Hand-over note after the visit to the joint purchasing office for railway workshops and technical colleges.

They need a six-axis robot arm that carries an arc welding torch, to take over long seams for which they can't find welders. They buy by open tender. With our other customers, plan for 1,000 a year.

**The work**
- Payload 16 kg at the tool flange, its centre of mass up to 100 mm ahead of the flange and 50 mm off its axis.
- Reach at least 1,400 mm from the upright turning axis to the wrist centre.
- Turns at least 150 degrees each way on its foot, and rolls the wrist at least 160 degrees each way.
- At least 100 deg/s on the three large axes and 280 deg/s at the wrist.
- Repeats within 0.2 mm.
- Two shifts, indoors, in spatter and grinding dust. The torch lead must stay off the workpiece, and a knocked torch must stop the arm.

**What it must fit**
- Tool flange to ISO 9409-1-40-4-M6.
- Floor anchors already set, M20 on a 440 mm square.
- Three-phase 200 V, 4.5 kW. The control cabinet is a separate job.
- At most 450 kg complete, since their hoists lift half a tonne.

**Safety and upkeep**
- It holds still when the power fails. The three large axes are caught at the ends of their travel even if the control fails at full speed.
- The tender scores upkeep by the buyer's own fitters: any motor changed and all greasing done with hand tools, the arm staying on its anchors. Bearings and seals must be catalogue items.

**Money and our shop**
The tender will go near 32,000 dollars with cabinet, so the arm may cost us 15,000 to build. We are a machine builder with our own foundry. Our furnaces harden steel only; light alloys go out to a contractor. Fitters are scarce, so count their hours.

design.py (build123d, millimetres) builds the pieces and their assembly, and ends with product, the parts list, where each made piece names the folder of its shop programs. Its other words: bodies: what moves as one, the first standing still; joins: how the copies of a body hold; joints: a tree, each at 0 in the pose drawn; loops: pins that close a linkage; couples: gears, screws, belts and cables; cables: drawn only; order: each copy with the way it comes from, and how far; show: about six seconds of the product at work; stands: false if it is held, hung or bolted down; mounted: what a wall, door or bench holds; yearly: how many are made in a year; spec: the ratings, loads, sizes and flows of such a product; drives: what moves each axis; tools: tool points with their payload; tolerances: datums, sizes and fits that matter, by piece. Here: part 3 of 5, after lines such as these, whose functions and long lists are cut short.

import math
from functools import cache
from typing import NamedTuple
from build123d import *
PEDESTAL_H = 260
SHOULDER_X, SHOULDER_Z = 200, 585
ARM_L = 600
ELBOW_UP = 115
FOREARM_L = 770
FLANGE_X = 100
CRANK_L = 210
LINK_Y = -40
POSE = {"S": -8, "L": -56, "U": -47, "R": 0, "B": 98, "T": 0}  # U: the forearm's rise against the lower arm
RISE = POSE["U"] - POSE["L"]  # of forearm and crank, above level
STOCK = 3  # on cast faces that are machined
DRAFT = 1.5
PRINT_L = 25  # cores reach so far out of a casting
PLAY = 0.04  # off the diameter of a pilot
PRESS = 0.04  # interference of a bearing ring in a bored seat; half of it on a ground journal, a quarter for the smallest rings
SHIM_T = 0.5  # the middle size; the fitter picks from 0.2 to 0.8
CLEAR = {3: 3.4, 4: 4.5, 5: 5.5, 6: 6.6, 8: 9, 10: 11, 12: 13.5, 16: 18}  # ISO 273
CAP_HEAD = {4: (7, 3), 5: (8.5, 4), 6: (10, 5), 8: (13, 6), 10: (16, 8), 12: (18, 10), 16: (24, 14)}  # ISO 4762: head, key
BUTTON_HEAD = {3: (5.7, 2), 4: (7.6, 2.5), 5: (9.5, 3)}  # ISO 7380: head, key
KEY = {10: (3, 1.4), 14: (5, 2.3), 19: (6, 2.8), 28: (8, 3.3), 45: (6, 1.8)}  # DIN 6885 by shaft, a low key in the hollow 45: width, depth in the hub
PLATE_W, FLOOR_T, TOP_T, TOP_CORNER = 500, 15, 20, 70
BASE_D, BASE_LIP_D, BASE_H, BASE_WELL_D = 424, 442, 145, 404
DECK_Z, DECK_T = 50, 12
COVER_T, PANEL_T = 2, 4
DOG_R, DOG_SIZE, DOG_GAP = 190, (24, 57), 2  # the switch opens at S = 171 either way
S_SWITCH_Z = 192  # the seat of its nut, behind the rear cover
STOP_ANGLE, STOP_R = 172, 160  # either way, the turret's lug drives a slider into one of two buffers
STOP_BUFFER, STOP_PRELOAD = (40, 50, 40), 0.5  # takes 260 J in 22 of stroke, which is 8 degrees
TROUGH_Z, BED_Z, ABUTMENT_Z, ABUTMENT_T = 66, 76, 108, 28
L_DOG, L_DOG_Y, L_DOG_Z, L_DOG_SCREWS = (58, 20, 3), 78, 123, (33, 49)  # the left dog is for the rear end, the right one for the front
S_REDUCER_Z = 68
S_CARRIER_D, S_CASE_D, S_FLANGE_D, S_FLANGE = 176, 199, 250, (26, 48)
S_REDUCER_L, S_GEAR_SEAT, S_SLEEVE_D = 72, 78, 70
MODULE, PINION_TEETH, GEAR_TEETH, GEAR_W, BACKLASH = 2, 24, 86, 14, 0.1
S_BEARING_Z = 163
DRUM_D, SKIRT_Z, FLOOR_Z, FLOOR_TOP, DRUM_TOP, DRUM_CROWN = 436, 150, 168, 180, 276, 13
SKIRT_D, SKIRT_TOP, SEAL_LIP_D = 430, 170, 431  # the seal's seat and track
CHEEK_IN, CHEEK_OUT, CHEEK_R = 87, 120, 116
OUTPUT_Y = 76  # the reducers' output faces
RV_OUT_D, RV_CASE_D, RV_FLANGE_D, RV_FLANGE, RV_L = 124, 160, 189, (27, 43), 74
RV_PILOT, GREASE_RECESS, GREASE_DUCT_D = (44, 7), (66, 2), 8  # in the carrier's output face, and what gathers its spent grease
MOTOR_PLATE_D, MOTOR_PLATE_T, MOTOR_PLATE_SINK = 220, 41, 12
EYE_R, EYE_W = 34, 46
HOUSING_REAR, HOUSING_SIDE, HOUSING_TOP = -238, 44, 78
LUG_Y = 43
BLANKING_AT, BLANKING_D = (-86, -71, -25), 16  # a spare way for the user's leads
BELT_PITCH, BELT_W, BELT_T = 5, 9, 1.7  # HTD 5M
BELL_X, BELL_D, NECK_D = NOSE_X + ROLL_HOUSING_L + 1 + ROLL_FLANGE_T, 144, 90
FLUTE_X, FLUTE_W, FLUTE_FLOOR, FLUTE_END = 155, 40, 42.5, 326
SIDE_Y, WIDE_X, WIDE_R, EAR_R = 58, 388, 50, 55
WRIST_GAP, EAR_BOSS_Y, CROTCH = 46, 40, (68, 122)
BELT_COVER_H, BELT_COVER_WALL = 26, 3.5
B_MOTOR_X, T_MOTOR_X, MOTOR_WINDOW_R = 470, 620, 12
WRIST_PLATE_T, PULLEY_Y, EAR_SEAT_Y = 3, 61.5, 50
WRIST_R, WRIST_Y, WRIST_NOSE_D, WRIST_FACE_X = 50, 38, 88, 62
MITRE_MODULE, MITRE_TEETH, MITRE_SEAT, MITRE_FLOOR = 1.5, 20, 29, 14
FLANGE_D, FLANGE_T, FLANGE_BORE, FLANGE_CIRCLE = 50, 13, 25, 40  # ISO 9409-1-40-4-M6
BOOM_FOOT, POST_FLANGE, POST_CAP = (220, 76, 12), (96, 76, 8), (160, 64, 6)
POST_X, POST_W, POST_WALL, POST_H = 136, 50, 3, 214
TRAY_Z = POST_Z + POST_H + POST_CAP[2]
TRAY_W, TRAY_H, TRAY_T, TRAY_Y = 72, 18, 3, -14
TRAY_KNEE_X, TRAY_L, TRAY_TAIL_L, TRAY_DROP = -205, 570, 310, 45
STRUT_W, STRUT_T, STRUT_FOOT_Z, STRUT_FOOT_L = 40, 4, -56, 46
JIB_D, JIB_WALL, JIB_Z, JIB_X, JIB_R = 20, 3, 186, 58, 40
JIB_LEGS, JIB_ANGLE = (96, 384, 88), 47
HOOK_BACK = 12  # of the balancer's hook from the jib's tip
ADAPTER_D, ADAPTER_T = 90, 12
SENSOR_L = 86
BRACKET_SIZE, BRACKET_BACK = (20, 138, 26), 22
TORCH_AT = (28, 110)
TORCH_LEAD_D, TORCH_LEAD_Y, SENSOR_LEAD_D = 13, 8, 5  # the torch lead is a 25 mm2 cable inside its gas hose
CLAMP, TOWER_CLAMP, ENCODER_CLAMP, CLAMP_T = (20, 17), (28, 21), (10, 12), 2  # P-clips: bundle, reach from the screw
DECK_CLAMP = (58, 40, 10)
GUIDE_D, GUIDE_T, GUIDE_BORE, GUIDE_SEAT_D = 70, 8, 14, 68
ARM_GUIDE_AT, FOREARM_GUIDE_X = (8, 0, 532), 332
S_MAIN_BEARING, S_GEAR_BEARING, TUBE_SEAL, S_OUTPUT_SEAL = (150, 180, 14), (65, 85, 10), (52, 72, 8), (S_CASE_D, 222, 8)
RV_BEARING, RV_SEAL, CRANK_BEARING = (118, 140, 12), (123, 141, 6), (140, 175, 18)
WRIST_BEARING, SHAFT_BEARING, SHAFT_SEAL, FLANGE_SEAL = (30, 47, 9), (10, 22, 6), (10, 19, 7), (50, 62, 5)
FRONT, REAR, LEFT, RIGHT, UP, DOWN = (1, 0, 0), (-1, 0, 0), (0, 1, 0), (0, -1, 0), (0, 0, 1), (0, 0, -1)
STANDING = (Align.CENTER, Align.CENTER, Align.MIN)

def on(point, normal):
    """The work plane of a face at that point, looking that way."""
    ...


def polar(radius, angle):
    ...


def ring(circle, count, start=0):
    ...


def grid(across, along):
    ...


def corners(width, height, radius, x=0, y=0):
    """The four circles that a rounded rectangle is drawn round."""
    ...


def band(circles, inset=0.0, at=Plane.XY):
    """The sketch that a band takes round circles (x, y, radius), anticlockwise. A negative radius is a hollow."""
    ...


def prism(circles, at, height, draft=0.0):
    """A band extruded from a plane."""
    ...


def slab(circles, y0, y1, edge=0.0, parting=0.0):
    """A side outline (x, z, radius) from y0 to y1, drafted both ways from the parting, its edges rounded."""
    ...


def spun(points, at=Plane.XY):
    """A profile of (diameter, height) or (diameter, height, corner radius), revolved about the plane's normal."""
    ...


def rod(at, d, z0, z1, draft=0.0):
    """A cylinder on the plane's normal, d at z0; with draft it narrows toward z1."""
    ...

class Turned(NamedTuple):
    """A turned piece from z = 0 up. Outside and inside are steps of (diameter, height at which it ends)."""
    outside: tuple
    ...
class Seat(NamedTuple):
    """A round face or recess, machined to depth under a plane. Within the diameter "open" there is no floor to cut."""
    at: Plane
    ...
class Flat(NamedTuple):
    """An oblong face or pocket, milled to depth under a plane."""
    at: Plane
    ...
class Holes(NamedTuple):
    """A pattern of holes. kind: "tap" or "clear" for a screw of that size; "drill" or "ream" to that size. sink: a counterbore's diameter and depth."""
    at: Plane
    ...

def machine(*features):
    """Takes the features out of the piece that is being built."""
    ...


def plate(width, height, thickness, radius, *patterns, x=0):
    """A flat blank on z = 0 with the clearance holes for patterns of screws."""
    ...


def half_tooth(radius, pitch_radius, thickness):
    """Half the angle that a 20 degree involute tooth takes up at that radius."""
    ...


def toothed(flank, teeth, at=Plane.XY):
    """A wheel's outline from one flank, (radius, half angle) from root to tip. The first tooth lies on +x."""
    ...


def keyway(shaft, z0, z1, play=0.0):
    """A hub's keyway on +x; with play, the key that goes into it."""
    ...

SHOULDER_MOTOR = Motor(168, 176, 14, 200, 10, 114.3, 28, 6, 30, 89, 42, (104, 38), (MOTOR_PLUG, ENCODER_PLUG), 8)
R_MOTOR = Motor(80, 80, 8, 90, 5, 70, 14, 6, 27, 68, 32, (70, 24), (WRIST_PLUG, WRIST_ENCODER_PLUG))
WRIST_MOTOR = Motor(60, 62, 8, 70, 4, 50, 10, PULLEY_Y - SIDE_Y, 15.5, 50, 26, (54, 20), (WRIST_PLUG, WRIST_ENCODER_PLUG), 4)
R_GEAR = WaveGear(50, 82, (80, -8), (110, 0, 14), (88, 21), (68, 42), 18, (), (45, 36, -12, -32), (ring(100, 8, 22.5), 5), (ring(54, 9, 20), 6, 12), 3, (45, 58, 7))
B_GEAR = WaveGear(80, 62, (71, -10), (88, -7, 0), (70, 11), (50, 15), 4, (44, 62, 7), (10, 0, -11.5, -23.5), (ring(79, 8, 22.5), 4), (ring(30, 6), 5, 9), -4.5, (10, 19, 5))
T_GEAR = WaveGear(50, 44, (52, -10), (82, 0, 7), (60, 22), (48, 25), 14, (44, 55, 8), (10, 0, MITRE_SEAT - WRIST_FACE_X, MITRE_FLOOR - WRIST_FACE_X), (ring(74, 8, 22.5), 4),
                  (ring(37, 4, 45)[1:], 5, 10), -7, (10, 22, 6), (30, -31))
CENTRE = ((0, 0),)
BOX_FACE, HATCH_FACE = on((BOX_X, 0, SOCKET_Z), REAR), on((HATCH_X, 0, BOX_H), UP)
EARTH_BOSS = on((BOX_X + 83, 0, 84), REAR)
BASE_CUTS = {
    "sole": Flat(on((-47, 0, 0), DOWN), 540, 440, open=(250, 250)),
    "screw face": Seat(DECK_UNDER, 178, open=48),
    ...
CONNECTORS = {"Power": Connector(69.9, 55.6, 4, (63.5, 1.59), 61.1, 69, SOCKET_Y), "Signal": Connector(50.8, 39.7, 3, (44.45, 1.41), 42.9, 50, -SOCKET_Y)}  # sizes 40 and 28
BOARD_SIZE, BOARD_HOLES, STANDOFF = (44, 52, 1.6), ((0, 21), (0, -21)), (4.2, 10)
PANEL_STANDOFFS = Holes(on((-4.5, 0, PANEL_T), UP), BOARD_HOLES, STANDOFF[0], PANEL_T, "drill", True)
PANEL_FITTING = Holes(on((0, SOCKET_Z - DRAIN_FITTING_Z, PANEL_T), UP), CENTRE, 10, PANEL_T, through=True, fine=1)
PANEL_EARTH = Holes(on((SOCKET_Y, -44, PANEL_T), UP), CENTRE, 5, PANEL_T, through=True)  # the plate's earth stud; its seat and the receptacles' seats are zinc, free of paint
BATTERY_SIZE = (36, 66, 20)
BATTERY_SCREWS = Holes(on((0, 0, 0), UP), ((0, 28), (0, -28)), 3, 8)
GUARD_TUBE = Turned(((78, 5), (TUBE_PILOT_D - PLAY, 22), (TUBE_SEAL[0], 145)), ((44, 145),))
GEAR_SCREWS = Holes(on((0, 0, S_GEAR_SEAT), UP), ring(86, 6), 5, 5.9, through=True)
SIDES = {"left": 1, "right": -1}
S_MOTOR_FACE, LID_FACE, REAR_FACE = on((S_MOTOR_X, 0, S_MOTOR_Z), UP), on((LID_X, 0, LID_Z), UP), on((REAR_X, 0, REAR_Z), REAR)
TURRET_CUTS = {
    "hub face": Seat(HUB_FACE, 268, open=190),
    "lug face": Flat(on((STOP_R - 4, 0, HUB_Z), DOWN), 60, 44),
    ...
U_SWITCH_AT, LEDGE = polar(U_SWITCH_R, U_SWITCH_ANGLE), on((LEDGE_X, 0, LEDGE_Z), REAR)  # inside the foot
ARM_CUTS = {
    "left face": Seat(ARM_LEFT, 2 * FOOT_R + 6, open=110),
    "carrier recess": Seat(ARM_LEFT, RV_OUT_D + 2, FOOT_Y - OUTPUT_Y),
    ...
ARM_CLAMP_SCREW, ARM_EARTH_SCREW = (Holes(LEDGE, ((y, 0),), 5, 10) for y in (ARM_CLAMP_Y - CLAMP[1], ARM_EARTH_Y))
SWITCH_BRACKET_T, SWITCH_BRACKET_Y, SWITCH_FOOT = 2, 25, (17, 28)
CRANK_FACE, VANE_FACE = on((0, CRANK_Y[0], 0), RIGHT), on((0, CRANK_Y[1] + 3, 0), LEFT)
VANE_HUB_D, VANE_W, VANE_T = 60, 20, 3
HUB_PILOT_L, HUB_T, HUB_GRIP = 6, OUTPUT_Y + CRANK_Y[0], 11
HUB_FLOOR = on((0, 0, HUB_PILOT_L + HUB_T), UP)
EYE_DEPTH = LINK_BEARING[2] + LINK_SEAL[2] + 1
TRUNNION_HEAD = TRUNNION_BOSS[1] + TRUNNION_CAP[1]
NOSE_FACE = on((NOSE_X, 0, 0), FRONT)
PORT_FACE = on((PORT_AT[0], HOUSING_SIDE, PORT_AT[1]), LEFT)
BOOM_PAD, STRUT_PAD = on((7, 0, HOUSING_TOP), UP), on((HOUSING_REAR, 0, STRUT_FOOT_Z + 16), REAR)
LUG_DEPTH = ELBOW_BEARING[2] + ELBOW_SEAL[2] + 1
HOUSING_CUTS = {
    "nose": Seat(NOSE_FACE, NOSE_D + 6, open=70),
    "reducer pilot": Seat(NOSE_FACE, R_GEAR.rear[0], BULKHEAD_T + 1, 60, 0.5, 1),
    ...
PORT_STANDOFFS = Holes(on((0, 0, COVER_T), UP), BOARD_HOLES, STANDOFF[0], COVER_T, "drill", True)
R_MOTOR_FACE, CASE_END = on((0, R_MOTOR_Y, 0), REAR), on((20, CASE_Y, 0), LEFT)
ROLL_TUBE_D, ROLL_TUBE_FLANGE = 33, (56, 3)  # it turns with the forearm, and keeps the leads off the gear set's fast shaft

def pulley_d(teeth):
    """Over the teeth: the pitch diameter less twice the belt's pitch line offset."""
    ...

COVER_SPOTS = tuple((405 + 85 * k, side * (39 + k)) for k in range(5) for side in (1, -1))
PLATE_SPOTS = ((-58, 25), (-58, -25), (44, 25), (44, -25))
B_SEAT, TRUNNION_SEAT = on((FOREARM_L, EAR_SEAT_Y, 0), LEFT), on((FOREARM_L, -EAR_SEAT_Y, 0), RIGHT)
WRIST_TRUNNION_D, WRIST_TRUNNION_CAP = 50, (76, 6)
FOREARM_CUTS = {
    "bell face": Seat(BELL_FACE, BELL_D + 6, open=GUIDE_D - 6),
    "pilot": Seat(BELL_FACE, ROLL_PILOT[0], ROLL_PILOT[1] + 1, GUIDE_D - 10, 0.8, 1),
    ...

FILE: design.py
@cache
def forearm_skin():
    with BuildPart() as skin:
        add(spun([(0, BELL_X - STOCK), (BELL_D, BELL_X - STOCK), (BELL_D, FLUTE_X, 80), (116, 284, 20), (NECK_D, 310, 20), (NECK_D + 2, 365), (0, 365)], Plane.YZ))
        add(slab([(WIDE_X, 0, WIDE_R + 1), (FOREARM_L, 0, EAR_R + 1)], -SIDE_Y - STOCK, SIDE_Y + STOCK, 10))
    return skin.part


@cache
def forearm_room():
    tip, root = FOREARM_L - CROTCH[0], FOREARM_L - CROTCH[1]
    slope = CROTCH[1] - CROTCH[0]
    fork = [(root + 6, -75, 6), (FOREARM_L + 75, -75, 6), (FOREARM_L + 75, 75, 6), (root + 6, 75, 6), (root + 6, slope + 3, 6), (tip - 12, 0, -8), (root + 6, -slope - 3, 6)]
    with BuildPart() as room:
        add(spun([(0, BELL_X - PRINT_L), (GUIDE_D, BELL_X - PRINT_L), (GUIDE_SEAT_D, FOREARM_GUIDE_X), (GUIDE_SEAT_D, WIDE_X), (0, WIDE_X)], Plane.YZ))
        add(slab([(WIDE_X, 0, WIDE_R - 6), (root - 5, -37, 10), (root + 8, -24, 10), (root + 8, 24, 10), (root - 5, 37, 10)], 8 - SIDE_Y, SIDE_Y - 8, 5))
        add(slab(fork, -WRIST_GAP, WRIST_GAP))
        for name, side in SIDES.items():
            add(rod(on((FOREARM_L, 0, 0), (0, side, 0)), 2 * WRIST_R, WRIST_GAP + 1, EAR_BOSS_Y, 20), mode=Mode.SUBTRACT)
            add(FOREARM_CUTS[f"{name} bore"].core(True, PRINT_L + 8))
            for x in (B_MOTOR_X, T_MOTOR_X):  # windows for the motors
                add(prism(corners(86, 66, MOTOR_WINDOW_R, -7), on((x, side * (SIDE_Y - 12), 0), (0, side, 0)), 12 + PRINT_L, DRAFT))
    return room.part


def make_forearm():
    with BuildPart() as piece:
        add(forearm_skin())
        add(forearm_room(), mode=Mode.SUBTRACT)
        machine(*FOREARM_CUTS.values())
    return piece.part


COVER_GRIP = 13
BELT_COVER_CUTS = {
    "rim": Flat(on((581, 0, 0), DOWN), 490, 110),
    "screws": FOREARM_CUTS["left cover screws"].mate(BELT_COVER_H, sink=(8, BELT_COVER_H - COVER_GRIP)),
}


def belt_cover_shell(wall=0):
    with BuildPart() as shell:
        add(prism([(WIDE_X, 0, WIDE_R - 4 - wall), (FOREARM_L, 0, EAR_R - 4 - wall)], Plane.XY.offset(-2), BELT_COVER_H + 2 - wall, 4))
        fillet(shell.edges().group_by(Axis.Z)[-1], 11 - wall)
    return shell.part


@cache
def belt_cover_room():
    with BuildPart() as hollow:
        add(belt_cover_shell(BELT_COVER_WALL))
        for x, y in COVER_SPOTS:  # bosses
            add(prism([(x, y, 6), (x, 1.5 * y, 6)], Plane.XY.offset(-3), BELT_COVER_H + 3, -2), mode=Mode.SUBTRACT)
    return hollow.part


def make_belt_cover():
    with BuildPart() as piece:
        add(belt_cover_shell())
        add(belt_cover_room(), mode=Mode.SUBTRACT)
        machine(*BELT_COVER_CUTS.values())
    return piece.part


WRIST_MOTOR_SCREWS = Holes(on((0, 0, 0), UP), WRIST_MOTOR.spots, WRIST_MOTOR.screw, WRIST_MOTOR.flange_t, through=True)


def make_wrist_motor_plate():
    with BuildPart() as piece:
        add(plate(120, 64, WRIST_PLATE_T, 4, WRIST_MOTOR_SCREWS, x=-7))
        with BuildSketch():
            Circle(WRIST_MOTOR.spigot / 2 + 0.15)
            with Locations(*PLATE_SPOTS):
                SlotCenterToCenter(3, CLEAR[4])  # the plate slides to tension the belt
        extrude(amount=WRIST_PLATE_T, mode=Mode.SUBTRACT)
    return piece.part


# ================================================================ wrist: the origin is where R, B and T meet, x runs to the flange
WRIST_LEFT, WRIST_RIGHT, WRIST_FACE = on((0, WRIST_Y, 0), LEFT), on((0, -WRIST_Y, 0), RIGHT), on((WRIST_FACE_X, 0, 0), FRONT)
B_OUTPUT_Y, B_GRIP, CLAMP_RING = EAR_SEAT_Y - B_GEAR.output[1], 9, (18, 41, 3)
B_DOWELS = Holes(on((0, 0, B_GEAR.output[1]), UP), ring(30, 2, 90), 5, 4.5, "ream")  # for diamond pins, whose short heads pass the fork's ear; they lie captive under the clamp ring
WRIST_CUTS = {
    "left face": Seat(WRIST_LEFT, 2 * WRIST_R + 18, over=8),
    "output seat": Seat(WRIST_LEFT, B_GEAR.output[0], WRIST_Y - B_OUTPUT_Y, 0, 0.5, 1),
    "output screws": Holes(on((0, B_OUTPUT_Y, 0), LEFT), B_GEAR.driving[0], 5, B_GRIP + STOCK, "clear", True),
    "output dowels": Holes(on((0, B_OUTPUT_Y, 0), LEFT), B_DOWELS.spots, B_DOWELS.size, B_GRIP + STOCK, "ream", True),
    "right face": Seat(WRIST_RIGHT, 2 * WRIST_R + 18, open=32, over=8),
    "bearing seat": Seat(WRIST_RIGHT, WRIST_BEARING[1] + 0.02, WRIST_BEARING[2] + 1, 32, 0.5, 1),  # the ring floats: the B unit alone locates the wrist
    "screw face": Seat(WRIST_RIGHT, 42, WRIST_Y + B_OUTPUT_Y - B_GRIP, over=1),
    "nose face": Seat(WRIST_FACE, WRIST_NOSE_D + 6, open=42),
    "reducer pilot": Seat(WRIST_FACE, T_GEAR.rear[0], 12, 42, 0.5, 1),
    "reducer screws": Holes(WRIST_FACE, *T_GEAR.fixing, 12),
    **{f"grease {name}": Holes(on(Vector(way) * WRIST_R, way), CENTRE, 6, 10, through=True, sink=(12, 1.5)) for name, way in (("inlet", UP), ("vent", DOWN))},  # for the mitre gears
}


@cache
def wrist_body_skin():
    half = WRIST_Y + STOCK
    with BuildPart() as skin:
        add(spun([(0, -half), (2 * WRIST_R - 2, -half, 4), (2 * WRIST_R, 0), (2 * WRIST_R - 2, half, 4), (0, half)], Plane((0, 0, 0), REAR, LEFT)))
        add(spun([(0, 10), (72, 10), (72, 51), (WRIST_NOSE_D, 56), (WRIST_NOSE_D, WRIST_FACE_X + 2), (0, WRIST_FACE_X + 2)], Plane.YZ))
    return skin.part


@cache
def wrist_body_room():
    with BuildPart() as room:
        add(spun([(0, -WRIST_Y - PRINT_L), (34, -WRIST_Y - PRINT_L), (36, -24), (80, -24, 8), (80, 24, 8), (0, 24)], Plane((0, 0, 0), REAR, LEFT)))
        add(rod(WRIST_FACE, 44, -45, PRINT_L))
    return room.part


def make_wrist_body():
    with BuildPart() as piece:
        add(wrist_body_skin())
        add(wrist_body_room(), mode=Mode.SUBTRACT)
        machine(*WRIST_CUTS.values())
    return piece.part


SHAFT_SEAT_D = SHAFT_BEARING[1] - PRESS / 4
WRIST_TRUNNION = Turned((WRIST_TRUNNION_CAP, (WRIST_TRUNNION_D - PLAY, 16), (35, 18), (WRIST_BEARING[0] + PRESS / 4, 27)), ((SHAFT_SEAT_D, 6), (SHAFT_SEAL[1], 21), (SHAFT_SEAT_D, 27)), 0.3)
WRIST_TRUNNION_HOLES = FOREARM_CUTS["right ear screws"].mate(WRIST_TRUNNION_CAP[1], on((0, 0, 0), DOWN))
BEVEL_SHAFT = Turned(((9.98, 12), (13, 17.5), (9.99, 59.5)), lead=0.3)  # hardened and plunge ground under its bearings and the seal's lip
KEY_L, KEY_SINK = 8, 1.8
BEVEL_SHAFT_CUTS = {
    "key seat": Flat(on((5, 0, 6), FRONT), 3, KEY_L, KEY_SINK, 1.49, 1),
    "gear key seat": Flat(on((5, 0, 50.5), FRONT), 3, KEY_L, KEY_SINK, 1.49, 1),
    "end screw": Holes(on((0, 0, 0), DOWN), CENTRE, 4, 9),
    "gear screw": Holes(on((0, 0, BEVEL_SHAFT.length), UP), CENTRE, 4, 9),
}
NOSE_CAP = Turned(((WRIST_NOSE_D, 33.5),), ((T_GEAR.flange[0], 6.5), (FLANGE_SEAL[1], 33.5)), 1)
NOSE_CAP_HOLES = WRIST_CUTS["reducer screws"].mate(27, on((0, 0, NOSE_CAP.length), UP), (8, 5))
FLANGE_PILOT = (20, 2)
TOOL_FLANGE = Turned(((FLANGE_PILOT[0] - PLAY, FLANGE_PILOT[1]), (FLANGE_D, FLANGE_PILOT[1] + FLANGE_T)), ((0, 9), (FLANGE_BORE, FLANGE_PILOT[1] + FLANGE_T)))
TOOL_FACE = on((0, 0, TOOL_FLANGE.length), UP)
FLANGE_CUTS = {
    "tool screws": Holes(TOOL_FACE, ring(FLANGE_CIRCLE, 4), 6, FLANGE_T, through=True),
    "dowel": Holes(TOOL_FACE, ring(FLANGE_CIRCLE, 1, 45), 6, 7, "ream"),
    "output screws": Holes(TOOL_FACE, T_GEAR.driving[0], 5, FLANGE_T, "clear", True, (9.5, 6)),
}


def make_clamp_ring():  # spreads the B screws' preload over the aluminium
    bore, outside, thickness = CLAMP_RING
    with BuildPart() as piece:
        Cylinder(outside / 2, thickness, align=STANDING)
        Hole(bore / 2)
        machine(WRIST_CUTS["output screws"].mate(thickness))
    return piece.part


def make_wrist_trunnion():
    with BuildPart() as piece:
        add(WRIST_TRUNNION.solid())
        machine(WRIST_TRUNNION_HOLES)
    return piece.part


def make_bevel_shaft():
    with BuildPart() as piece:
        add(BEVEL_SHAFT.solid())
        machine(*BEVEL_SHAFT_CUTS.values())
    return piece.part


def make_nose_cap():
    with BuildPart() as piece:
        add(NOSE_CAP.solid())
        machine(NOSE_CAP_HOLES)
    return piece.part


def make_tool_flange():
    with BuildPart() as piece:
        add(TOOL_FLANGE.solid())
        machine(*FLANGE_CUTS.values())
    return piece.part


# ================================================================ tool: z runs out of the flange
# A pilot and a dowel, or two dowels, locate each joint from flange to torch, so that a change of torch keeps the tool point
ADAPTER_PILOT_L, SENSOR_PILOT, DOWEL_OUT = 5, (20, 3), 6
ADAPTER_L = ADAPTER_PILOT_L + ADAPTER_T
TOOL_ADAPTER = Turned(((FLANGE_BORE - PLAY, ADAPTER_PILOT_L), (ADAPTER_D, ADAPTER_L)), ((0, ADAPTER_L - SENSOR_PILOT[1] - 0.5), (SENSOR_PILOT[0], ADAPTER_L)))
ADAPTER_FACE = on((0, 0, TOOL_ADAPTER.length), UP)
ADAPTER_CUTS = {
    "flange screws": FLANGE_CUTS["tool screws"].mate(ADAPTER_T, ADAPTER_FACE, (11, 6.5)),
    "dowel": Holes(ADAPTER_FACE, FLANGE_CUTS["dowel"].spots, 6, ADAPTER_T, "ream", True),
    "sensor screws": Holes(ADAPTER_FACE, ring(79, 4), 5, ADAPTER_T, through=True),
}
TOOL_PIN = (ADAPTER_CUTS["dowel"].size, 5.5, DOWEL_OUT)  # diameter, shank and head of the diamond pins, one pressed into each side of the adapter
SENSOR_SCREWS = Holes(on((0, 0, SENSOR_L), UP), ((0, 9), (0, -9)), 6, 13)
TORCH_SCREWS = Holes(on((BRACKET_SIZE[0] / 2, TORCH_AT[1] - 16, BRACKET_SIZE[2] / 2), REAR), ((7, 0), (-7, 0)), 5, 12)
BRACKET_DOWEL = (4, 16)
SENSOR_DOWELS = Holes(SENSOR_SCREWS.at, ((0, 0), (0, 21)), BRACKET_DOWEL[0], DOWEL_OUT + 1, "ream")
TORCH_DOWELS = Holes(TORCH_SCREWS.at, ((16, 0), (-16, 0)), BRACKET_DOWEL[0], DOWEL_OUT + 1, "ream")
BRACKET_GRIP, TORCH_GRIP = 18, 14
BRACKET_WASHER, TORCH_WASHER = (6.4, 14, 1.6), (5.3, 10, 1)  # spread the screws' load on the laminate
BRACKET_CUTS = {
    "sensor screws": SENSOR_SCREWS.mate(BRACKET_SIZE[2], sink=(15, BRACKET_SIZE[2] - BRACKET_GRIP)),
    "torch screws": TORCH_SCREWS.mate(BRACKET_SIZE[0], TORCH_SCREWS.at.offset(BRACKET_SIZE[0]), (11, BRACKET_SIZE[0] - TORCH_GRIP)),
    "sensor dowels": Holes(on((0, 0, 0), DOWN), tuple((x, -y) for x, y in SENSOR_DOWELS.spots), BRACKET_DOWEL[0], BRACKET_DOWEL[1] - DOWEL_OUT + 0.5, "ream"),
    "torch dowels": Holes(TORCH_SCREWS.at.offset(BRACKET_SIZE[0]), TORCH_DOWELS.spots, BRACKET_DOWEL[0], BRACKET_SIZE[0], "ream", True),
}


def make_tool_adapter():
    with BuildPart() as piece:
        add(TOOL_ADAPTER.solid())
        machine(*ADAPTER_CUTS.values())
    return piece.part


def bracket_outline():
    """Seen from the side: a waist between two heads."""
    _, length, height = BRACKET_SIZE
    with BuildSketch() as outline:
        with Locations((length / 2 - BRACKET_BACK, height / 2)):
            RectangleRounded(length, height, 6)
            with GridLocations(0, height + 20, 1, 2):
                SlotOverall(52, 26, mode=Mode.SUBTRACT)
    return outline.sketch


def make_torch_bracket():
    """Of laminate, so that no welding current finds its way into the wrist."""
    with BuildPart() as piece:
        extrude(Plane.YZ * bracket_outline(), BRACKET_SIZE[0] / 2, both=True)
        machine(*BRACKET_CUTS.values())
    return piece.part


# ================================================================ cable boom
BOOM_FOOT_X = POST_X + POST_FLANGE[0] / 2 - BOOM_FOOT[0] / 2 - BOOM_PAD.origin.X
POST_SCREWS = Holes(on((POST_X - BOOM_PAD.origin.X, 0, BOOM_FOOT[2]), UP), grid(74, 16), 8, BOOM_FOOT[2], through=True)
POST_CAP_X, ACCESS_D = POST_X - 51, 14  # the post's screws and their driver go down through tray and cap


def boom_foot_blank():
    return plate(*BOOM_FOOT, 6, HOUSING_CUTS["boom screws"], x=BOOM_FOOT_X)


def make_boom_foot():
    with BuildPart() as piece:
        add(boom_foot_blank())
        machine(POST_SCREWS)
    return piece.part


def make_post_flange():
    return plate(*POST_FLANGE, 6, POST_SCREWS)


def make_post_cap():
    x, y = POST_SCREWS.spots[1]
    with BuildPart() as piece:
        with BuildSketch():
            RectangleRounded(*POST_CAP[:2], 6)
            with Locations((POST_X - POST_CAP_X + x, 0)):
                SlotCenterToCenter(2 * y, ACCESS_D, rotation=90, mode=Mode.SUBTRACT)
        extrude(amount=POST_CAP[2])
    return piece.part


def make_post():
    with BuildPart() as piece:
        with BuildSketch():
            RectangleRounded(POST_W, POST_W, 2 * POST_WALL)
            RectangleRounded(POST_W - 2 * POST_WALL, POST_W - 2 * POST_WALL, POST_WALL, mode=Mode.SUBTRACT)
        extrude(amount=POST_H)
    return piece.part


TRAY_CLIP_REACH, TRAY_CLIP_T = 14, 3
TRAY_SCREWS, TAIL_SCREWS = (Holes(on((0, TORCH_LEAD_Y - TRAY_CLIP_REACH, TRAY_T), UP), tuple((x, 0) for x in stations), 3, TRAY_T, through=True) for stations in ((160, 540), (60,)))  # for the torch lead's clips
TRAY_ACCESS = Holes(on((POST_X - TRAY_KNEE_X, -TRAY_Y, TRAY_T), UP), POST_SCREWS.spots, ACCESS_D, TRAY_T, "drill", True)


def channel(length, *holes):
    """Folded sheet along +x, open upward."""
    with BuildPart() as piece:
        with BuildSketch(Plane.YZ):
            with Locations((0, TRAY_H)):
                RectangleRounded(TRAY_W, 2 * TRAY_H, 2 * TRAY_T)
                RectangleRounded(TRAY_W - 2 * TRAY_T, 2 * (TRAY_H - TRAY_T), TRAY_T, mode=Mode.SUBTRACT)
                Rectangle(TRAY_W + 2, TRAY_H + 1, align=(Align.CENTER, Align.MIN), mode=Mode.SUBTRACT)
        extrude(amount=length)
        machine(*holes)
    return piece.part


def make_tray():
    return channel(TRAY_L, TRAY_SCREWS, TRAY_ACCESS)


def make_tray_tail():
    return channel(TRAY_TAIL_L, TAIL_SCREWS)


# The strut rises from the housing's rear face, bends back, and meets the underside of the tray's tail square.
STRUT_R = 5
STRUT_BEND_AT = (HOUSING_REAR - STRUT_T - STRUT_R, STRUT_FOOT_Z + STRUT_FOOT_L)
STRUT_L = sum(a * b for a, b in zip((TRAY_KNEE_X - STRUT_BEND_AT[0], TRAY_Z - STRUT_BEND_AT[1]), polar(1, 90 + TRAY_DROP)))
STRUT_SLOTS = [Flat(on((STRUT_PAD.origin.Z - STRUT_FOOT_Z, y, STRUT_T), UP), 10, 7, STRUT_T, 3) for y, _ in HOUSING_CUTS["strut screws"].spots]  # take up what welding draws


def make_strut():
    with BuildPart() as piece:
        with BuildLine(Plane.XZ):
            foot = Line((0, STRUT_T / 2), (STRUT_FOOT_L, STRUT_T / 2))
            x, z = polar(STRUT_R + STRUT_T / 2, TRAY_DROP - 90)
            bend = TangentArc(foot @ 1, (STRUT_FOOT_L + x, STRUT_T + STRUT_R + z), tangent=(1, 0))
            Line(bend @ 1, bend @ 1 + (bend % 1) * STRUT_L)
        with BuildSketch(Plane.YZ):
            Rectangle(STRUT_W, STRUT_T, align=(Align.CENTER, Align.MIN))
        sweep()
        machine(*STRUT_SLOTS)
    return piece.part


def jib_path():
    with BuildLine() as path:
        root = Line((0, 0), (JIB_LEGS[0], 0))
        first = JernArc(root @ 1, root % 1, JIB_R, JIB_ANGLE)
        mast = Line(first @ 1, first @ 1 + (first % 1) * JIB_LEGS[1])
        second = JernArc(mast @ 1, mast % 1, JIB_R, -JIB_ANGLE)
        Line(second @ 1, second @ 1 + (second % 1) * JIB_LEGS[2])
    return path.wire()


JIB_TIP = jib_path().vertices().sort_by(Axis.X)[-1].center()
HOOK_AT = JIB_TIP - Vector(HOOK_BACK, 0, 0)
HOOK_HOLE = Holes(on(HOOK_AT + Vector(0, JIB_D / 2, 0), LEFT), CENTRE, 6, JIB_D, "clear", True)


def make_jib():
    """Lies in the xy plane, and rises toward +y."""
    with BuildPart() as piece:
        with BuildSketch(Plane.YZ):
            Circle(JIB_D / 2)
            Circle(JIB_D / 2 - JIB_WALL, mode=Mode.SUBTRACT)
        sweep(path=jib_path())
        machine(HOOK_HOLE)
    return piece.part


# ================================================================ bought: standard parts
@cache
def screw(size, length, button=False):
    """ISO 4762, or ISO 7380 with a button head."""
    head, key = (BUTTON_HEAD if button else CAP_HEAD)[size]
    height, tip = 0.55 * size if button else size, min(0.12 * size, 0.6)
    crown = [(head, 0.2 * height), (0.8 * head, 0.62 * height), (0.45 * head, height)] if button else [(head, 0.9 * height), (head - 0.2 * size, height)]
    with BuildPart() as part:
        add(spun([(0, -length), (size - 2 * tip, -length), (size, tip - length), (size, 0), (head, 0), *crown, (0, height)]))
        with BuildSketch(Plane.XY.offset(height)):
            RegularPolygon(key / 2, 6, major_radius=False)
        extrude(amount=-0.55 * height, mode=Mode.SUBTRACT)
    return part.part


def set_screw(size, length):
    """A set screw or a screw plug, with a hexagon socket."""
    with BuildPart() as part:
        add(Turned(((size, length),), lead=0.4).solid(-length))
        with BuildSketch():
            RegularPolygon(size / 4, 6, major_radius=False)
        extrude(amount=-0.4 * length, mode=Mode.SUBTRACT)
    return part.part


def nut(size, flats, height, collar=0.0):
    with BuildPart() as part:
        with BuildSketch():
            RegularPolygon(flats / 2, 6, major_radius=False)
        extrude(amount=height)
        if collar:
            add(rod(Plane.XY, 0.94 * flats, height, height + collar, 20))
        Hole(size / 2)
    return part.part


@cache
def annulus(bore, outside, width, lead=0.3):
    return Turned(((outside, width),), ((bore, width),), lead).solid()


@cache
def race(bearing, inner):
    bore, outside, width = bearing
    split, rolling = bore + 0.42 * (outside - bore), bore + 0.7 * (outside - bore)
    if bearing == SHAFT_BEARING:
        return annulus(bore, 13.8, width, 0.1) if inner else annulus(14.4, outside, width)
    if inner:
        return Turned(((split, 0.25 * width), (rolling, 0.75 * width), (split, width)), ((bore, width),), 0.3).solid()
    return spun([*Turned(((outside, width),), lead=0.3).contour(), (split + 0.06, width), (split + 0.06, 0.75 * width + 0.03), (rolling + 0.06, 0.75 * width + 0.03),
                 (rolling + 0.06, 0.25 * width - 0.03), (split + 0.06, 0.25 * width - 0.03), (split + 0.06, 0)])


def dowel(d, length):
    return Turned(((d, length),), lead=0.1 * d).solid()


def diamond_pin(d, shank, head):
    """A locating pin beside a pilot: a round press shank under z = 0, and over it a head that bears on two lands along y and is relieved along x."""
    with BuildPart() as part:
        add(Turned(((d + PRESS / 2, shank), (d - PLAY / 2, shank + head)), lead=0.1 * d).solid(-shank))
        with BuildSketch():
            Circle(d)
            Polygon((0.45 * d, 0), (0, 0.75 * d), (-0.45 * d, 0), (0, -0.75 * d), align=None, mode=Mode.SUBTRACT)
        extrude(amount=head, mode=Mode.SUBTRACT)
    return part.part


def make_key():
    with BuildPart() as part:
        with BuildSketch():
            SlotOverall(KEY_L, KEY[10][0], rotation=90)
        extrude(amount=KEY[10][0])
    return part.part


def make_grease_nipple():
    with BuildPart() as part:
        add(spun([(0, -5.5), (6, -5.5), (6, 3), (4.5, 5), (4.5, 6.5), (6.5, 8, 1), (4, 10.5), (0, 10.5)]))
        with BuildSketch():
            RegularPolygon(3.5, 6, major_radius=False)
        extrude(amount=3)
    return part.part


HOSE_D, ELBOW_H, ELBOW_REACH, FITTING_BACK = 6, 14, 18, 20


def make_grease_elbow():
    with BuildPart() as part:
        add(stepped(-5.5, [(6, 0), (12, ELBOW_H + 7)]))
        add(rod(on((0, 0, ELBOW_H), REAR), 10, 0, ELBOW_REACH))
        add([rod(Plane.XY, 3.5, -6, ELBOW_H + 3), rod(on((0, 0, ELBOW_H), REAR), 4, 0, ELBOW_REACH)], mode=Mode.SUBTRACT)
    return part.part


def make_drain_fitting():
    """Hose union with a cap, which comes off for greasing."""
    with BuildPart() as part:
        add(stepped(-FITTING_BACK, [(8, -8), (10, 0), (12, 14)], [(4, 10), (0, 14)]))
        with BuildSketch():
            RegularPolygon(7, 6, major_radius=False)
        extrude(amount=5)
    return part.part


def make_stop_buffer():
    return prism(corners(*STOP_BUFFER[:2], 8.5), Plane.XY, STOP_BUFFER[2])


def stud_buffer(d, height, stud, stud_l):
    return spun([(0, -stud_l), (stud - 1, -stud_l), (stud, 0.5 - stud_l), (stud, 0), (d, 0), (d, height, 4), (0, height)])


def make_tube_bush():
    """Rounds a mouth of the guard tube."""
    bore = GUARD_TUBE.inside[0][0]
    return spun([(bore - 3, -8), (bore - 1, -8), (bore + 0.1, -7), (bore + 0.1, 0), (bore + 8, 0), (bore + 8, 5, 1), (bore - 3, 5, 4)])


def make_deck_clamp():
    with BuildPart() as part:
        add(plate(*DECK_CLAMP, 8, TURRET_CUTS["deck clamp screws"]))
        Hole(CLAMP[0] / 2 - 0.5)
    return part.part


def grommet(hole, bore, length):
    return Turned(((hole + 0.5, length), (hole + 6, length + 2)), ((bore, length + 2),)).solid(-length)


def make_blanking_plug():
    return stepped(-6, [(BLANKING_D + 0.5, 0), (BLANKING_D + 6, 3)])


CLIP_LIFT = 2  # of a lead over its clip's seat


def cable_clip(d, reach, foot, size):
    """A P-clip: its screw's hole on the z axis, its loop along x."""
    with BuildPart() as part:
        with BuildSketch(Plane.YZ):
            with Locations((-5, 0)):
                Rectangle(reach + 5, foot, align=Align.MIN)
            with Locations((reach, d / 2 + CLIP_LIFT)):
                Circle(d / 2 + 1.2)
                Circle(d / 2, mode=Mode.SUBTRACT)
        extrude(amount=5, both=True)
        Hole(CLEAR[size] / 2)
    return part.part


EARTH_LUG_T, EARTH_LUG_L, EARTH_LUG_D = 1, 15, 5.6
EARTH_WASHER, STRUT_WASHER = (5.3, 10, 0.6), (6.4, 12, 1.6)


def make_earth_lug():
    with BuildPart() as part:
        add(prism([(0, 0, 5), (8, 0, 2)], Plane.XY, EARTH_LUG_T))
        add(rod(on((0, 0, EARTH_LUG_D / 2 + 0.1), FRONT), EARTH_LUG_D, 7, EARTH_LUG_L))
        Hole(2.65)
    return part.part


def make_turret_seal():
    """Drawn as it sits, stretched over the turret's skirt; its lip is bent 1.5 on the base's rim, 5 inside the edge."""
    return spun([(SKIRT_D - 1, SKIRT_TOP), (DRUM_D + 8, SKIRT_TOP, 2), (DRUM_D + 8, BASE_H + 2), (SEAL_LIP_D + 3, BASE_H + 2), (SEAL_LIP_D, BASE_H - 1.5), (SKIRT_D - 1, BASE_H + 2)])


def belt(teeth, other_teeth, distance):
    with BuildPart() as part:
        wheels = [(0, 0, pulley_d(teeth) / 2), (distance, 0, pulley_d(other_teeth) / 2)]
        extrude(band(wheels, -BELT_T), BELT_W, dir=UP)
        extrude(band(wheels, -0.03), BELT_W, dir=UP, mode=Mode.SUBTRACT)
    return part.part


MITRE_SCREW = Holes(on((0, 0, MITRE_FLOOR), DOWN), CENTRE, 4, 9)
MITRE_WASHER = (4.3, 12, 1)  # it seats on the shaft's end, so that the screw doesn't load the bearings


def make_mitre_gear():
    """The apex of its pitch cone is the origin."""
    pitch, slant = MITRE_MODULE * MITRE_TEETH / 2, math.sqrt(2)
    cone = pitch * slant
    flank = [(math.tan(math.pi / 4 + math.atan(f * MITRE_MODULE / cone)), slant * half_tooth(cone + f * MITRE_MODULE, cone, math.pi * MITRE_MODULE / 2 - 0.12)) for f in (-1.25, -0.5, 0.3, 1)]
    with BuildPart() as part:
        loft([toothed([(z * r, a) for r, a in flank], MITRE_TEETH, Plane.XY.offset(z)) for z in (10.5, 14)], ruled=True)
        add(spun([(0, 13), (20, 13), (22, 14.5), (22, MITRE_SEAT - 1), (13.6, MITRE_SEAT - 1), (13.6, MITRE_SEAT), (0, MITRE_SEAT)]))
        Hole(5)
        add(rod(MITRE_SCREW.at, MITRE_WASHER[1] + 1, 0, 5), mode=Mode.SUBTRACT)
        add(keyway(10, MITRE_FLOOR - 1, MITRE_SEAT), mode=Mode.SUBTRACT)
    return part.part


# ================================================================ bought: motors
def motor_section(motor, diagonal, z):
    """A square with its corners cut off."""
    with BuildSketch(Plane.XY.offset(z)) as section:
        Rectangle(motor.frame, motor.frame)
        Rectangle(diagonal, diagonal, rotation=45, mode=Mode.INTERSECT)
        fillet(section.vertices(), motor.frame / 24)
    return section.sketch


def motor_socket(motor, encoder):
    """Adds an angled socket to the motor part that is being built."""
    size, _, thread, _ = motor.plugs[encoder]
    mouth = Plane(motor.socket(encoder))
    reach = mouth.origin.Y - (0.4 * motor.encoder[0] if encoder else motor.frame / 2 - 3)
    add(prism(corners(size + 2, reach + size / 2 + 1, size / 4, 0, (size / 2 + 1 - reach) / 2), mouth, -min(size + 2, motor.brake_l - 4)))
    add(rod(mouth, thread, 0, -0.45 * size), mode=Mode.SUBTRACT)


def stator(motor):
    with BuildPart() as part:
        extrude(motor_section(motor, motor.circle + 2 * motor.screw, 0), -motor.flange_t)
        extrude(motor_section(motor, motor.diagonal, -motor.flange_t), motor.flange_t - motor.stator_l)
        chamfer(part.edges().group_by(Axis.Z)[0], motor.frame / 100)
        add(Turned(((motor.spigot - PLAY, 4),)).solid(-1))
        Hole(motor.shaft / 2 + 2.03)
        add(rod(Plane.XY, 0.5 * motor.frame + 1, -10, 6 - motor.stator_l), mode=Mode.SUBTRACT)
        with Locations(*motor.spots):
            Hole((motor.screw if motor is WRIST_MOTOR else CLEAR[motor.screw]) / 2, motor.flange_t)
    return part.part

def brake(motor):
    with BuildPart() as part:
        extrude(motor_section(motor, motor.diagonal, -motor.stator_l), -motor.brake_l)
        chamfer(part.edges().group_by(Axis.Z)[0], motor.frame / 60)
        Hole(motor.shaft / 2 + 2.5, motor.stator_l + motor.brake_l)
        add(rod(Plane.XY.offset(-motor.stator_l), 0.6 * motor.frame + 2, -5.7, -10.3), mode=Mode.SUBTRACT)
        motor_socket(motor, False)
        if motor is SHOULDER_MOTOR:  # the heads of its tie bolts
            add([Pos(x, y, -motor.stator_l - motor.brake_l) * Rot(180, 0, 0) * screw(6, 8) for x, y in ring(motor.diagonal - 24, 4, 45)])
    return part.part


def encoder(motor):
    (d, length), end = motor.encoder, Plane.XY.offset(-motor.stator_l - motor.brake_l)
    with BuildPart() as part:
        add(spun([(0.7 * d, 0), (d, 0), (0.96 * d, -length, d / 10), (0, -length), (0, -0.6 * length), (0.7 * d, -0.6 * length)], end))
        motor_socket(motor, True)
    return part.part


def rotor(motor):
    """Shaft with key, magnets, brake disc and code disc."""
    journal, end = motor.shaft + 4, -motor.stator_l - motor.brake_l
    steps = [(0.6 * motor.encoder[0], end - 6), (journal, -motor.stator_l - 10), (0.6 * motor.frame, -motor.stator_l - 6), (journal, 6.05 - motor.stator_l),
             (0.5 * motor.frame, -10.05), (journal, motor.collar), (motor.shaft - 0.02, motor.shaft_l)]
    with BuildPart() as part:
        add(stepped(end - 8, steps))
        add(keyway(motor.shaft, motor.collar, motor.shaft_l - 1, 0.02))
        if motor.end_screw:
            machine(shaft_end(motor))
    return part.part


def shaft_end(motor):
    return Holes(on((0, 0, motor.shaft_l), UP), CENTRE, motor.end_screw, 2.25 * motor.end_screw)


def plug(size):
    d, length, thread, _ = size
    return stepped(-0.4 * d, [(thread, 0), (d, 0.45 * length), (0.8 * d, length)])


def inline_connector(d, length):
    """A plug in its socket."""
    return stepped(0, [(d - 5, 10), (d, length - 10), (d - 5, length)])


def stepped(start, outside, inside=()):
    """A round part from z = start, in steps of (diameter, z at which it ends)."""
    shift = lambda steps: tuple((d, z - start) for d, z in steps)
    return Turned(shift(outside), shift(inside), 0.4).solid(start)


# ================================================================ bought: reducers
S_CARRIER_SCREWS = Holes(on((0, 0, 0), DOWN), BASE_CUTS["carrier screws"].spots, 12, 22)
S_BEARINGS_Z, RV_BEARINGS_Z = (30, 54), (18, 58)


def make_turn_reducer_case():
    with BuildPart() as part:
        add(stepped(5, [(S_CASE_D - PLAY, S_FLANGE[0]), (S_FLANGE_D, S_FLANGE[1]), (S_CASE_D - PLAY, S_REDUCER_L)], [(S_MAIN_BEARING[1], 44), (160, 54), (S_MAIN_BEARING[1], S_REDUCER_L)]))
        machine(TURRET_CUTS["case screws"].mate(S_FLANGE[1] - S_FLANGE[0], on((0, 0, S_FLANGE[0]), DOWN)))
    return part.part


def make_turn_reducer_carrier():
    with BuildPart() as part:
        add(stepped(0, [(S_CARRIER_D - PLAY, 29.95), (S_MAIN_BEARING[0] - 0.08, 68.05), (170, S_REDUCER_L)], [(71, 39.95), (78, 46.05), (71, S_REDUCER_L)]))
        machine(S_CARRIER_SCREWS)
    return part.part


def make_turn_reducer_sleeve():
    shoulder = S_BEARING_Z - S_REDUCER_Z
    with BuildPart() as part:
        add(stepped(30, [(70.92, 40), (77, 46), (70.92, S_REDUCER_L + 0.1), (100, S_GEAR_SEAT), (S_SLEEVE_D - PLAY, shoulder), (S_GEAR_BEARING[0] + PRESS / 2, shoulder + 9)], [(57, shoulder + 9)]))
        machine(GEAR_SCREWS)
    return part.part


O_RING, O_RING_Z = (156, 2.4), 63


def make_shoulder_reducer_case():
    case = RV_CASE_D - PLAY
    with BuildPart() as part:
        add(stepped(11, [(case, RV_FLANGE[0]), (RV_FLANGE_D, RV_FLANGE[1]), (case, O_RING_Z - 1.6), (O_RING[0], O_RING_Z + 1.6), (case, RV_L)], [(RV_BEARING[1], 30), (126, 58), (RV_BEARING[1], RV_L)]))
        machine(TURRET_CUTS["left reducer screws"].mate(RV_FLANGE[1] - RV_FLANGE[0], on((0, 0, RV_FLANGE[1]), UP)))
    return part.part


RV_GRIP = 51


def make_shoulder_reducer_carrier():
    """Grease passes along its three crank shafts, which lie open to the discs, the pins and the main bearings."""
    with BuildPart() as part:
        add(stepped(0, [(RV_OUT_D - PLAY, 17.95), (RV_BEARING[0] - 0.08, 70.05), (130, RV_L)], [RV_PILOT, (26, 47), (44, RV_L)]))
        machine(ARM_CUTS["carrier screws"].mate(RV_L, sink=(20, RV_L - RV_GRIP)))
        for x, y in ring(GREASE_RECESS[0] - 10, 3, 30):
            add([rod(on((x, y, 0), UP), GREASE_DUCT_D, 0, RV_L), rod(Plane((0, 0, 39), UP, (x, y, 0)), 16, 20, RV_OUT_D / 2)], mode=Mode.SUBTRACT)
    return part.part


INPUT_GEAR_END = 60


def make_shoulder_input_gear():
    """In its motor's coordinates."""
    motor = SHOULDER_MOTOR
    with BuildPart() as part:
        add(stepped(motor.collar, [(42, 36), (25, INPUT_GEAR_END)], [(motor.shaft, motor.shaft_l + 1), (CLEAR[8], INPUT_GEAR_END)]))
        add(keyway(motor.shaft, motor.collar, motor.shaft_l), mode=Mode.SUBTRACT)
    return part.part


def input_bearings(gear, frame):
    return [frame * Pos(0, 0, z) * annulus(*gear.input_bearing) for z in (gear.start, gear.hub - 2)]


def wave_case(gear):
    """Housing and circular spline."""
    (rear_d, rear), (flange_d, start, end), (front_d, front), (_, seat, width) = gear.rear, gear.flange, gear.front, gear.input_bearing
    snout = [(gear.snout[0], rear)] if gear.snout else []
    with BuildPart() as part:
        add(stepped(gear.start, [*snout, (rear_d - PLAY, start), (flange_d - PLAY, end), (front_d - PLAY, front)],
                    [(seat + 0.06, gear.start + width + 0.05), (seat - 0.6, gear.teeth), (gear.cup + 0.2, gear.teeth + 6), (gear.cup + 4, gear.hub), (gear.bearing[1], front)]))
        machine(Holes(on((0, 0, end), UP), *gear.fixing, end - start, "clear", True))
    return part.part


def wave_screws(gear):
    return Holes(on((0, 0, gear.output[1]), UP), *gear.driving)


def flexspline(gear):
    """The cup with the output hub."""
    floor, (out_d, out) = gear.hub, gear.output
    _, seat, width = gear.input_bearing
    with BuildPart() as part:
        add(stepped(gear.teeth + 0.5, [(gear.cup, floor - 2), (gear.cup + 2, floor - 0.05), (gear.bearing[0] - 0.06, gear.front[1] + 0.1), (out_d - PLAY, out)],
                    [(gear.cup - 2, floor - 2), (seat + 0.06, floor + width - 1.5), (0, out)]))
        machine(wave_screws(gear), {B_GEAR: B_DOWELS, T_GEAR: Seat(on((0, 0, out), UP), FLANGE_PILOT[0], FLANGE_PILOT[1] + 0.5)}[gear])
    return part.part


def make_roll_circular_spline():
    gear = R_GEAR
    (flange_d, start, end), (_, seat, width) = gear.flange, gear.input_bearing
    with BuildPart() as part:
        add(stepped(gear.start, [(gear.rear[0] - PLAY, start), (flange_d - PLAY / 2, end)],
                    [(seat + 0.06, gear.start + width + 0.05), (seat - 0.6, gear.teeth), (gear.cup + 0.2, gear.teeth + 6), (gear.cup + 4, end)]))
        machine(HOUSING_CUTS["reducer screws"].mate(end))
    return part.part


def make_roll_flexspline():
    """The shoulder of its hub holds the rear cone on the roll shaft."""
    gear = R_GEAR
    (out_d, out), (_, seat, width) = gear.output, gear.input_bearing
    with BuildPart() as part:
        add(stepped(gear.teeth + 0.5, [(gear.cup, gear.hub - 2), gear.front, (out_d - PLAY / 2, out)], [(gear.cup - 2, gear.hub - 2), (seat + 0.06, gear.hub + width - 1.5), (ROLL_TUBE_D, out)]))
        machine(wave_screws(gear))
    return part.part


def input_screw(gear):
    return Holes(on((0, 0, gear.shaft[3]), DOWN), CENTRE, 4, 9)


def wave_generator(gear):
    """The cam on its keyed shaft."""
    d, bore, shoulder, end = gear.shaft
    steps = [(d - 0.02, shoulder), (d + 4, gear.start), (d, gear.teeth + 0.05), (gear.cup - 2.2, gear.teeth + 6), (d, gear.hub - 2 + gear.input_bearing[2])]
    with BuildPart() as part:
        add(stepped(end, steps))
        add(keyway(d, end + 1, shoulder, 0.02))
        if bore:
            Hole(bore / 2)
        else:
            machine(input_screw(gear))
    return part.part


# ================================================================ bought: electrics and tool
SWITCH_L, SWITCH_THREAD = 56, 50
RECEPTACLE_T, RECEPTACLE_BACK = 4, 20
BASE_PLUG_L, BASE_PLUG_R, BASE_PLUG_TURN = 60, 50, 55


def make_proximity_switch():
    return stepped(0, [(12, SWITCH_THREAD), (9, SWITCH_L)])


def receptacle(shell):
    """MIL-DTL-5015 box receptacle with its key."""
    bore = shell.thread[0] - 8
    with BuildPart() as part:
        add(plate(shell.flange, shell.flange, RECEPTACLE_T, 4, shell.screws))
        add(stepped(-RECEPTACLE_BACK, [(shell.rear, 1), (shell.thread[0], 24)], [(0, 12), (bore, 24)]))
        with Locations((0, bore / 2, 17)):
            Box(3, 4, 10)
    return part.part


def base_plug(shell):
    """Plug with coupling nut and an elbow, which bends toward +y."""
    with BuildPart() as part:
        with BuildSketch(Plane.XY.offset(BASE_PLUG_L)):
            Circle(0.36 * shell.nut)
        revolve(axis=Axis((0, BASE_PLUG_R, BASE_PLUG_L), REAR), revolution_arc=BASE_PLUG_TURN)
        add(stepped(10, [(shell.nut, 34), (shell.nut - 8, BASE_PLUG_L)], [(shell.thread[0], 24), (0, BASE_PLUG_L)]))
    return part.part


def make_battery():
    with BuildPart() as part:
        add(prism(corners(*BATTERY_SIZE[:2], 5), Plane.XY, -BATTERY_SIZE[2]))
        machine(BATTERY_SCREWS)
    return part.part


SENSOR_FLANGE_T, SENSOR_GLAND = 6, (45, 30, 86)  # the gland's angle, height and reach


def make_collision_sensor():
    angle, height, reach = SENSOR_GLAND
    with BuildPart() as part:
        add(stepped(-SENSOR_PILOT[1], [(SENSOR_PILOT[0] - PLAY / 2, 0), (ADAPTER_D - 2, SENSOR_FLANGE_T), (68, 50), (52, SENSOR_L)]))
        add(prism(corners(70, 70, 12), Plane.XY.offset(42), 36))
        add(spun([(0, 30), (7, 30), (7, 56), (12, 56), (12, 72), (7, 72), (7, reach), (0, reach)], Plane((0, 0, height), UP, (*polar(1, angle), 0))))
        machine(ADAPTER_CUTS["sensor screws"].mate(SENSOR_FLANGE_T), SENSOR_SCREWS, SENSOR_DOWELS)
        machine(Holes(on((*ADAPTER_CUTS["dowel"].spots[0], 0), DOWN), CENTRE, 6, DOWEL_OUT + 1, "ream"))
    return part.part


TORCH_TOP, TORCH_TIP = -8, 162


def make_torch():
    """In its bracket's coordinates."""
    x, y = TORCH_AT
    with BuildPart() as part:
        add(prism(corners(2 * x - BRACKET_SIZE[0], 66, 3, x, y - 6), Plane.XY.offset(TORCH_TOP), 98))
        add(spun([(0, 80), (18, 80), (18, 128), (13, 132), (13, 152), (8, TORCH_TIP), (0, TORCH_TIP)], on((x, y, 0), UP)))
        add(rod(on((x, y, 138), RIGHT), 7, 0, 16))
        machine(TORCH_SCREWS, TORCH_DOWELS)
    return part.part


BALANCER_EYE, BALANCER_DROP, BALANCER_D = 16, 84, 66
PLUMB = Pos(0, 0, -BALANCER_EYE) * Rot(0, RISE, 0)


def make_balancer():
    """Spring reel on its eye bolt; the origin is the bolt's shoulder."""
    with BuildPart() as part:
        add(stepped(-BALANCER_EYE - 4, [(9, -4), (13, 0), (6, JIB_D + 8)]))
        add(spun([(0, 0), (4, 0), (4, -16), (9, -20), (9, -30), (4, -34), (8, -60), (0, -60)], Plane(PLUMB)))
        add(spun([(0, -22), (16, -22), (16, -17), (BALANCER_D, -17, 7), (BALANCER_D, 17, 7), (16, 17), (16, 22), (0, 22)], Plane(PLUMB * Pos(0, 0, -BALANCER_DROP) * Rot(90, 0, 0))))
    return part.part


# ================================================================ where the links stand
BASE = Pos(0, 0, PEDESTAL_H)
TURRET = BASE * Rot(0, 0, POSE["S"])
FLOOR = BASE * Pos(0, 0, -PEDESTAL_H)
TOP_PLATE = BASE * Pos(0, 0, -TOP_T)
SHOULDER = TURRET * Pos(SHOULDER_X, 0, SHOULDER_Z)
ARM = SHOULDER * Rot(0, POSE["L"], 0)
CRANK = SHOULDER * Rot(0, -RISE, 0)
LINK = CRANK * Pos(-CRANK_L, LINK_Y, 0) * Rot(0, POSE["U"], 0)
ELBOW = ARM * Pos(0, 0, ARM_L) * Rot(0, -POSE["U"], 0)
HOUSING = ELBOW * Pos(0, 0, ELBOW_UP)
FOREARM = HOUSING * Rot(POSE["R"], 0, 0)
WRIST = FOREARM * Pos(FOREARM_L, 0, 0) * Rot(0, POSE["B"], 0)
FLANGE = WRIST * on((FLANGE_X, 0, 0), FRONT).location * Rot(0, 0, POSE["T"])
FLIP = Rot(180, 0, 0)


def rise(z):
    return Pos(0, 0, z)


S_REDUCER = TURRET * rise(S_REDUCER_Z)
S_DRIVE = TURRET * S_MOTOR_FACE.location * FLIP * Rot(0, 0, -90)
S_SHAFT = S_DRIVE * Rot(0, 0, 180 / PINION_TEETH)
PANEL = BASE * BOX_FACE.location
RECEPTACLES = [PANEL * shell.screws.at.location for shell in CONNECTORS.values()]
DRAIN_FITTING, GREASE_ELBOW = PANEL * PANEL_FITTING.at.location, BASE * BASE_CUTS["grease outlet"].places(-2)[0]
TUBE, TROUGH = BASE * rise(DECK_Z - GUARD_TUBE.outside[0][1]), BASE * Pos(-STOP_R, 0, TROUGH_Z)
HATCH = BASE * HATCH_FACE.location
PORT = HOUSING * PORT_FACE.location
BOARDS = [place * holes.at.location * rise(-STANDOFF[1]) * FLIP for place, holes in ((PANEL, PANEL_STANDOFFS), (PORT, PORT_STANDOFFS))]
RVS = [SHOULDER * Rot(0, 0, turn) * on((0, -OUTPUT_Y, 0), RIGHT).location for turn in (180, 0)]  # L, U
MOTOR_PLATES = [place * rise(CHEEK_OUT - OUTPUT_Y) for place in RVS]
SHOULDER_DRIVES = [place * rise(MOTOR_PLATE_T) * FLIP for place in MOTOR_PLATES]
HUB = CRANK * CRANK_FACE.location * rise(-HUB_PILOT_L)
CARRIERS = [ARM * ARM_CUTS["carrier screws"].at.location, HUB * HUB_FLOOR.location]
PINS = [place * on((-CRANK_L, LINK_Y, 0), LEFT).location for place in (CRANK, ELBOW)]
EYE_SIDES = [LINK * on((0, 0, z), way).location * rise(EYE_W / 2 - EYE_DEPTH) for z in (0, ARM_L) for way in (LEFT, RIGHT)]
ELBOW_SIDES = [ELBOW * on((0, 0, 0), way).location * rise(LUG_Y - LUG_DEPTH) for way in (LEFT, RIGHT)]
TRUNNIONS = [ARM * ARM_CUTS[f"{name} ear"].at.location * rise(SHIM_T + TRUNNION_HEAD) * FLIP for name in SIDES]
R_UNIT, R_DRIVE = HOUSING * NOSE_FACE.location, HOUSING * on(R_MOTOR_FACE.origin, FRONT).location * Rot(0, 0, 180)
R_WHEEL, R_MOTOR_WHEEL = R_UNIT * rise(R_GEAR.shaft[2]) * FLIP, R_DRIVE * rise(R_MOTOR.collar)
WRIST_PLATES = [FOREARM * FOREARM_CUTS[f"{name} plate screws"].at.location for name in SIDES]  # B, T
WRIST_DRIVES = [place * Rot(0, 0, 90) for place in WRIST_PLATES]
BELT_COVERS = [FOREARM * FOREARM_CUTS[f"{name} cover screws"].at.location for name in SIDES]
B_UNIT, T_UNIT = FOREARM * B_SEAT.location * FLIP, WRIST * WRIST_FACE.location
B_OUTPUT = WRIST * on((0, EAR_SEAT_Y, 0), RIGHT).location
T_OUTPUT = T_UNIT * Rot(0, 0, POSE["T"])
CARTRIDGE = FOREARM * TRUNNION_SEAT.location * rise(WRIST_TRUNNION_CAP[1]) * FLIP
SHAFT = CARTRIDGE * rise(-BEVEL_SHAFT.outside[1][1])
SHAFT_BEARINGS = [CARTRIDGE, CARTRIDGE * rise(WRIST_TRUNNION.length - SHAFT_BEARING[2])]
MITRES = [WRIST * on((0, 0, 0), RIGHT).location * Rot(0, 0, POSE["B"]), WRIST * on((0, 0, 0), FRONT).location * Rot(0, 0, 180 / MITRE_TEETH - POSE["B"])]
WRIST_WHEELS = [*[place * rise(WRIST_MOTOR.collar) for place in WRIST_DRIVES],
                *[FOREARM * on((FOREARM_L, side * PULLEY_Y, 0), (0, side, 0)).location for side in (1, -1)]]  # B motor, T motor, B unit, bevel shaft
ADAPTER, SENSOR = FLANGE * rise(-ADAPTER_PILOT_L), FLANGE * rise(ADAPTER_T)
BRACKET = SENSOR * rise(SENSOR_L)
BOOM = HOUSING * BOOM_PAD.location
TRAY = HOUSING * Pos(TRAY_KNEE_X, TRAY_Y, TRAY_Z)
TRAY_TAIL = TRAY * Rot(0, -TRAY_DROP, 0) * Pos(-TRAY_TAIL_L, 0, 0)
JIB = HOUSING * Pos(JIB_X, (POST_W + JIB_D) / 2, JIB_Z) * Rot(90, 0, 0)
HOOK = JIB * Pos(HOOK_AT) * Rot(-90, 0, 0)
SWITCH_BRACKET = ARM * on((U_SWITCH_AT[0], SWITCH_BRACKET_Y, U_SWITCH_AT[1]), RIGHT).location
L_SWITCH_NUTS = [TURRET * TURRET_CUTS[f"{name} switch hole"].places()[0] for name in SIDES]
SWITCHES = [TURRET * Pos(-DOG_R, 0, BASE_H + DOG_GAP), *[place * rise(L_DOG_Y + L_DOG[2] + DOG_GAP - CHEEK_OUT - STOCK) for place in L_SWITCH_NUTS],
            ARM * Pos(U_SWITCH_AT[0], 0, U_SWITCH_AT[1]) * VANE_FACE.offset(VANE_T + DOG_GAP).location]  # S, L rear, L front, U; each is set in its thread
SWITCH_NUTS = [TURRET * Pos(-DOG_R, 0, S_SWITCH_Z), *L_SWITCH_NUTS, SWITCH_BRACKET * rise(SWITCH_BRACKET_T), SWITCH_BRACKET * FLIP]
EARTHS = [BASE * EARTH_BOSS.location, ARM * ARM_EARTH_SCREW.places()[0] * Rot(0, 0, -90), PANEL * PANEL_EARTH.places(-PANEL_T)[0] * Rot(0, 180, 15)]  # base, lower arm, connector plate
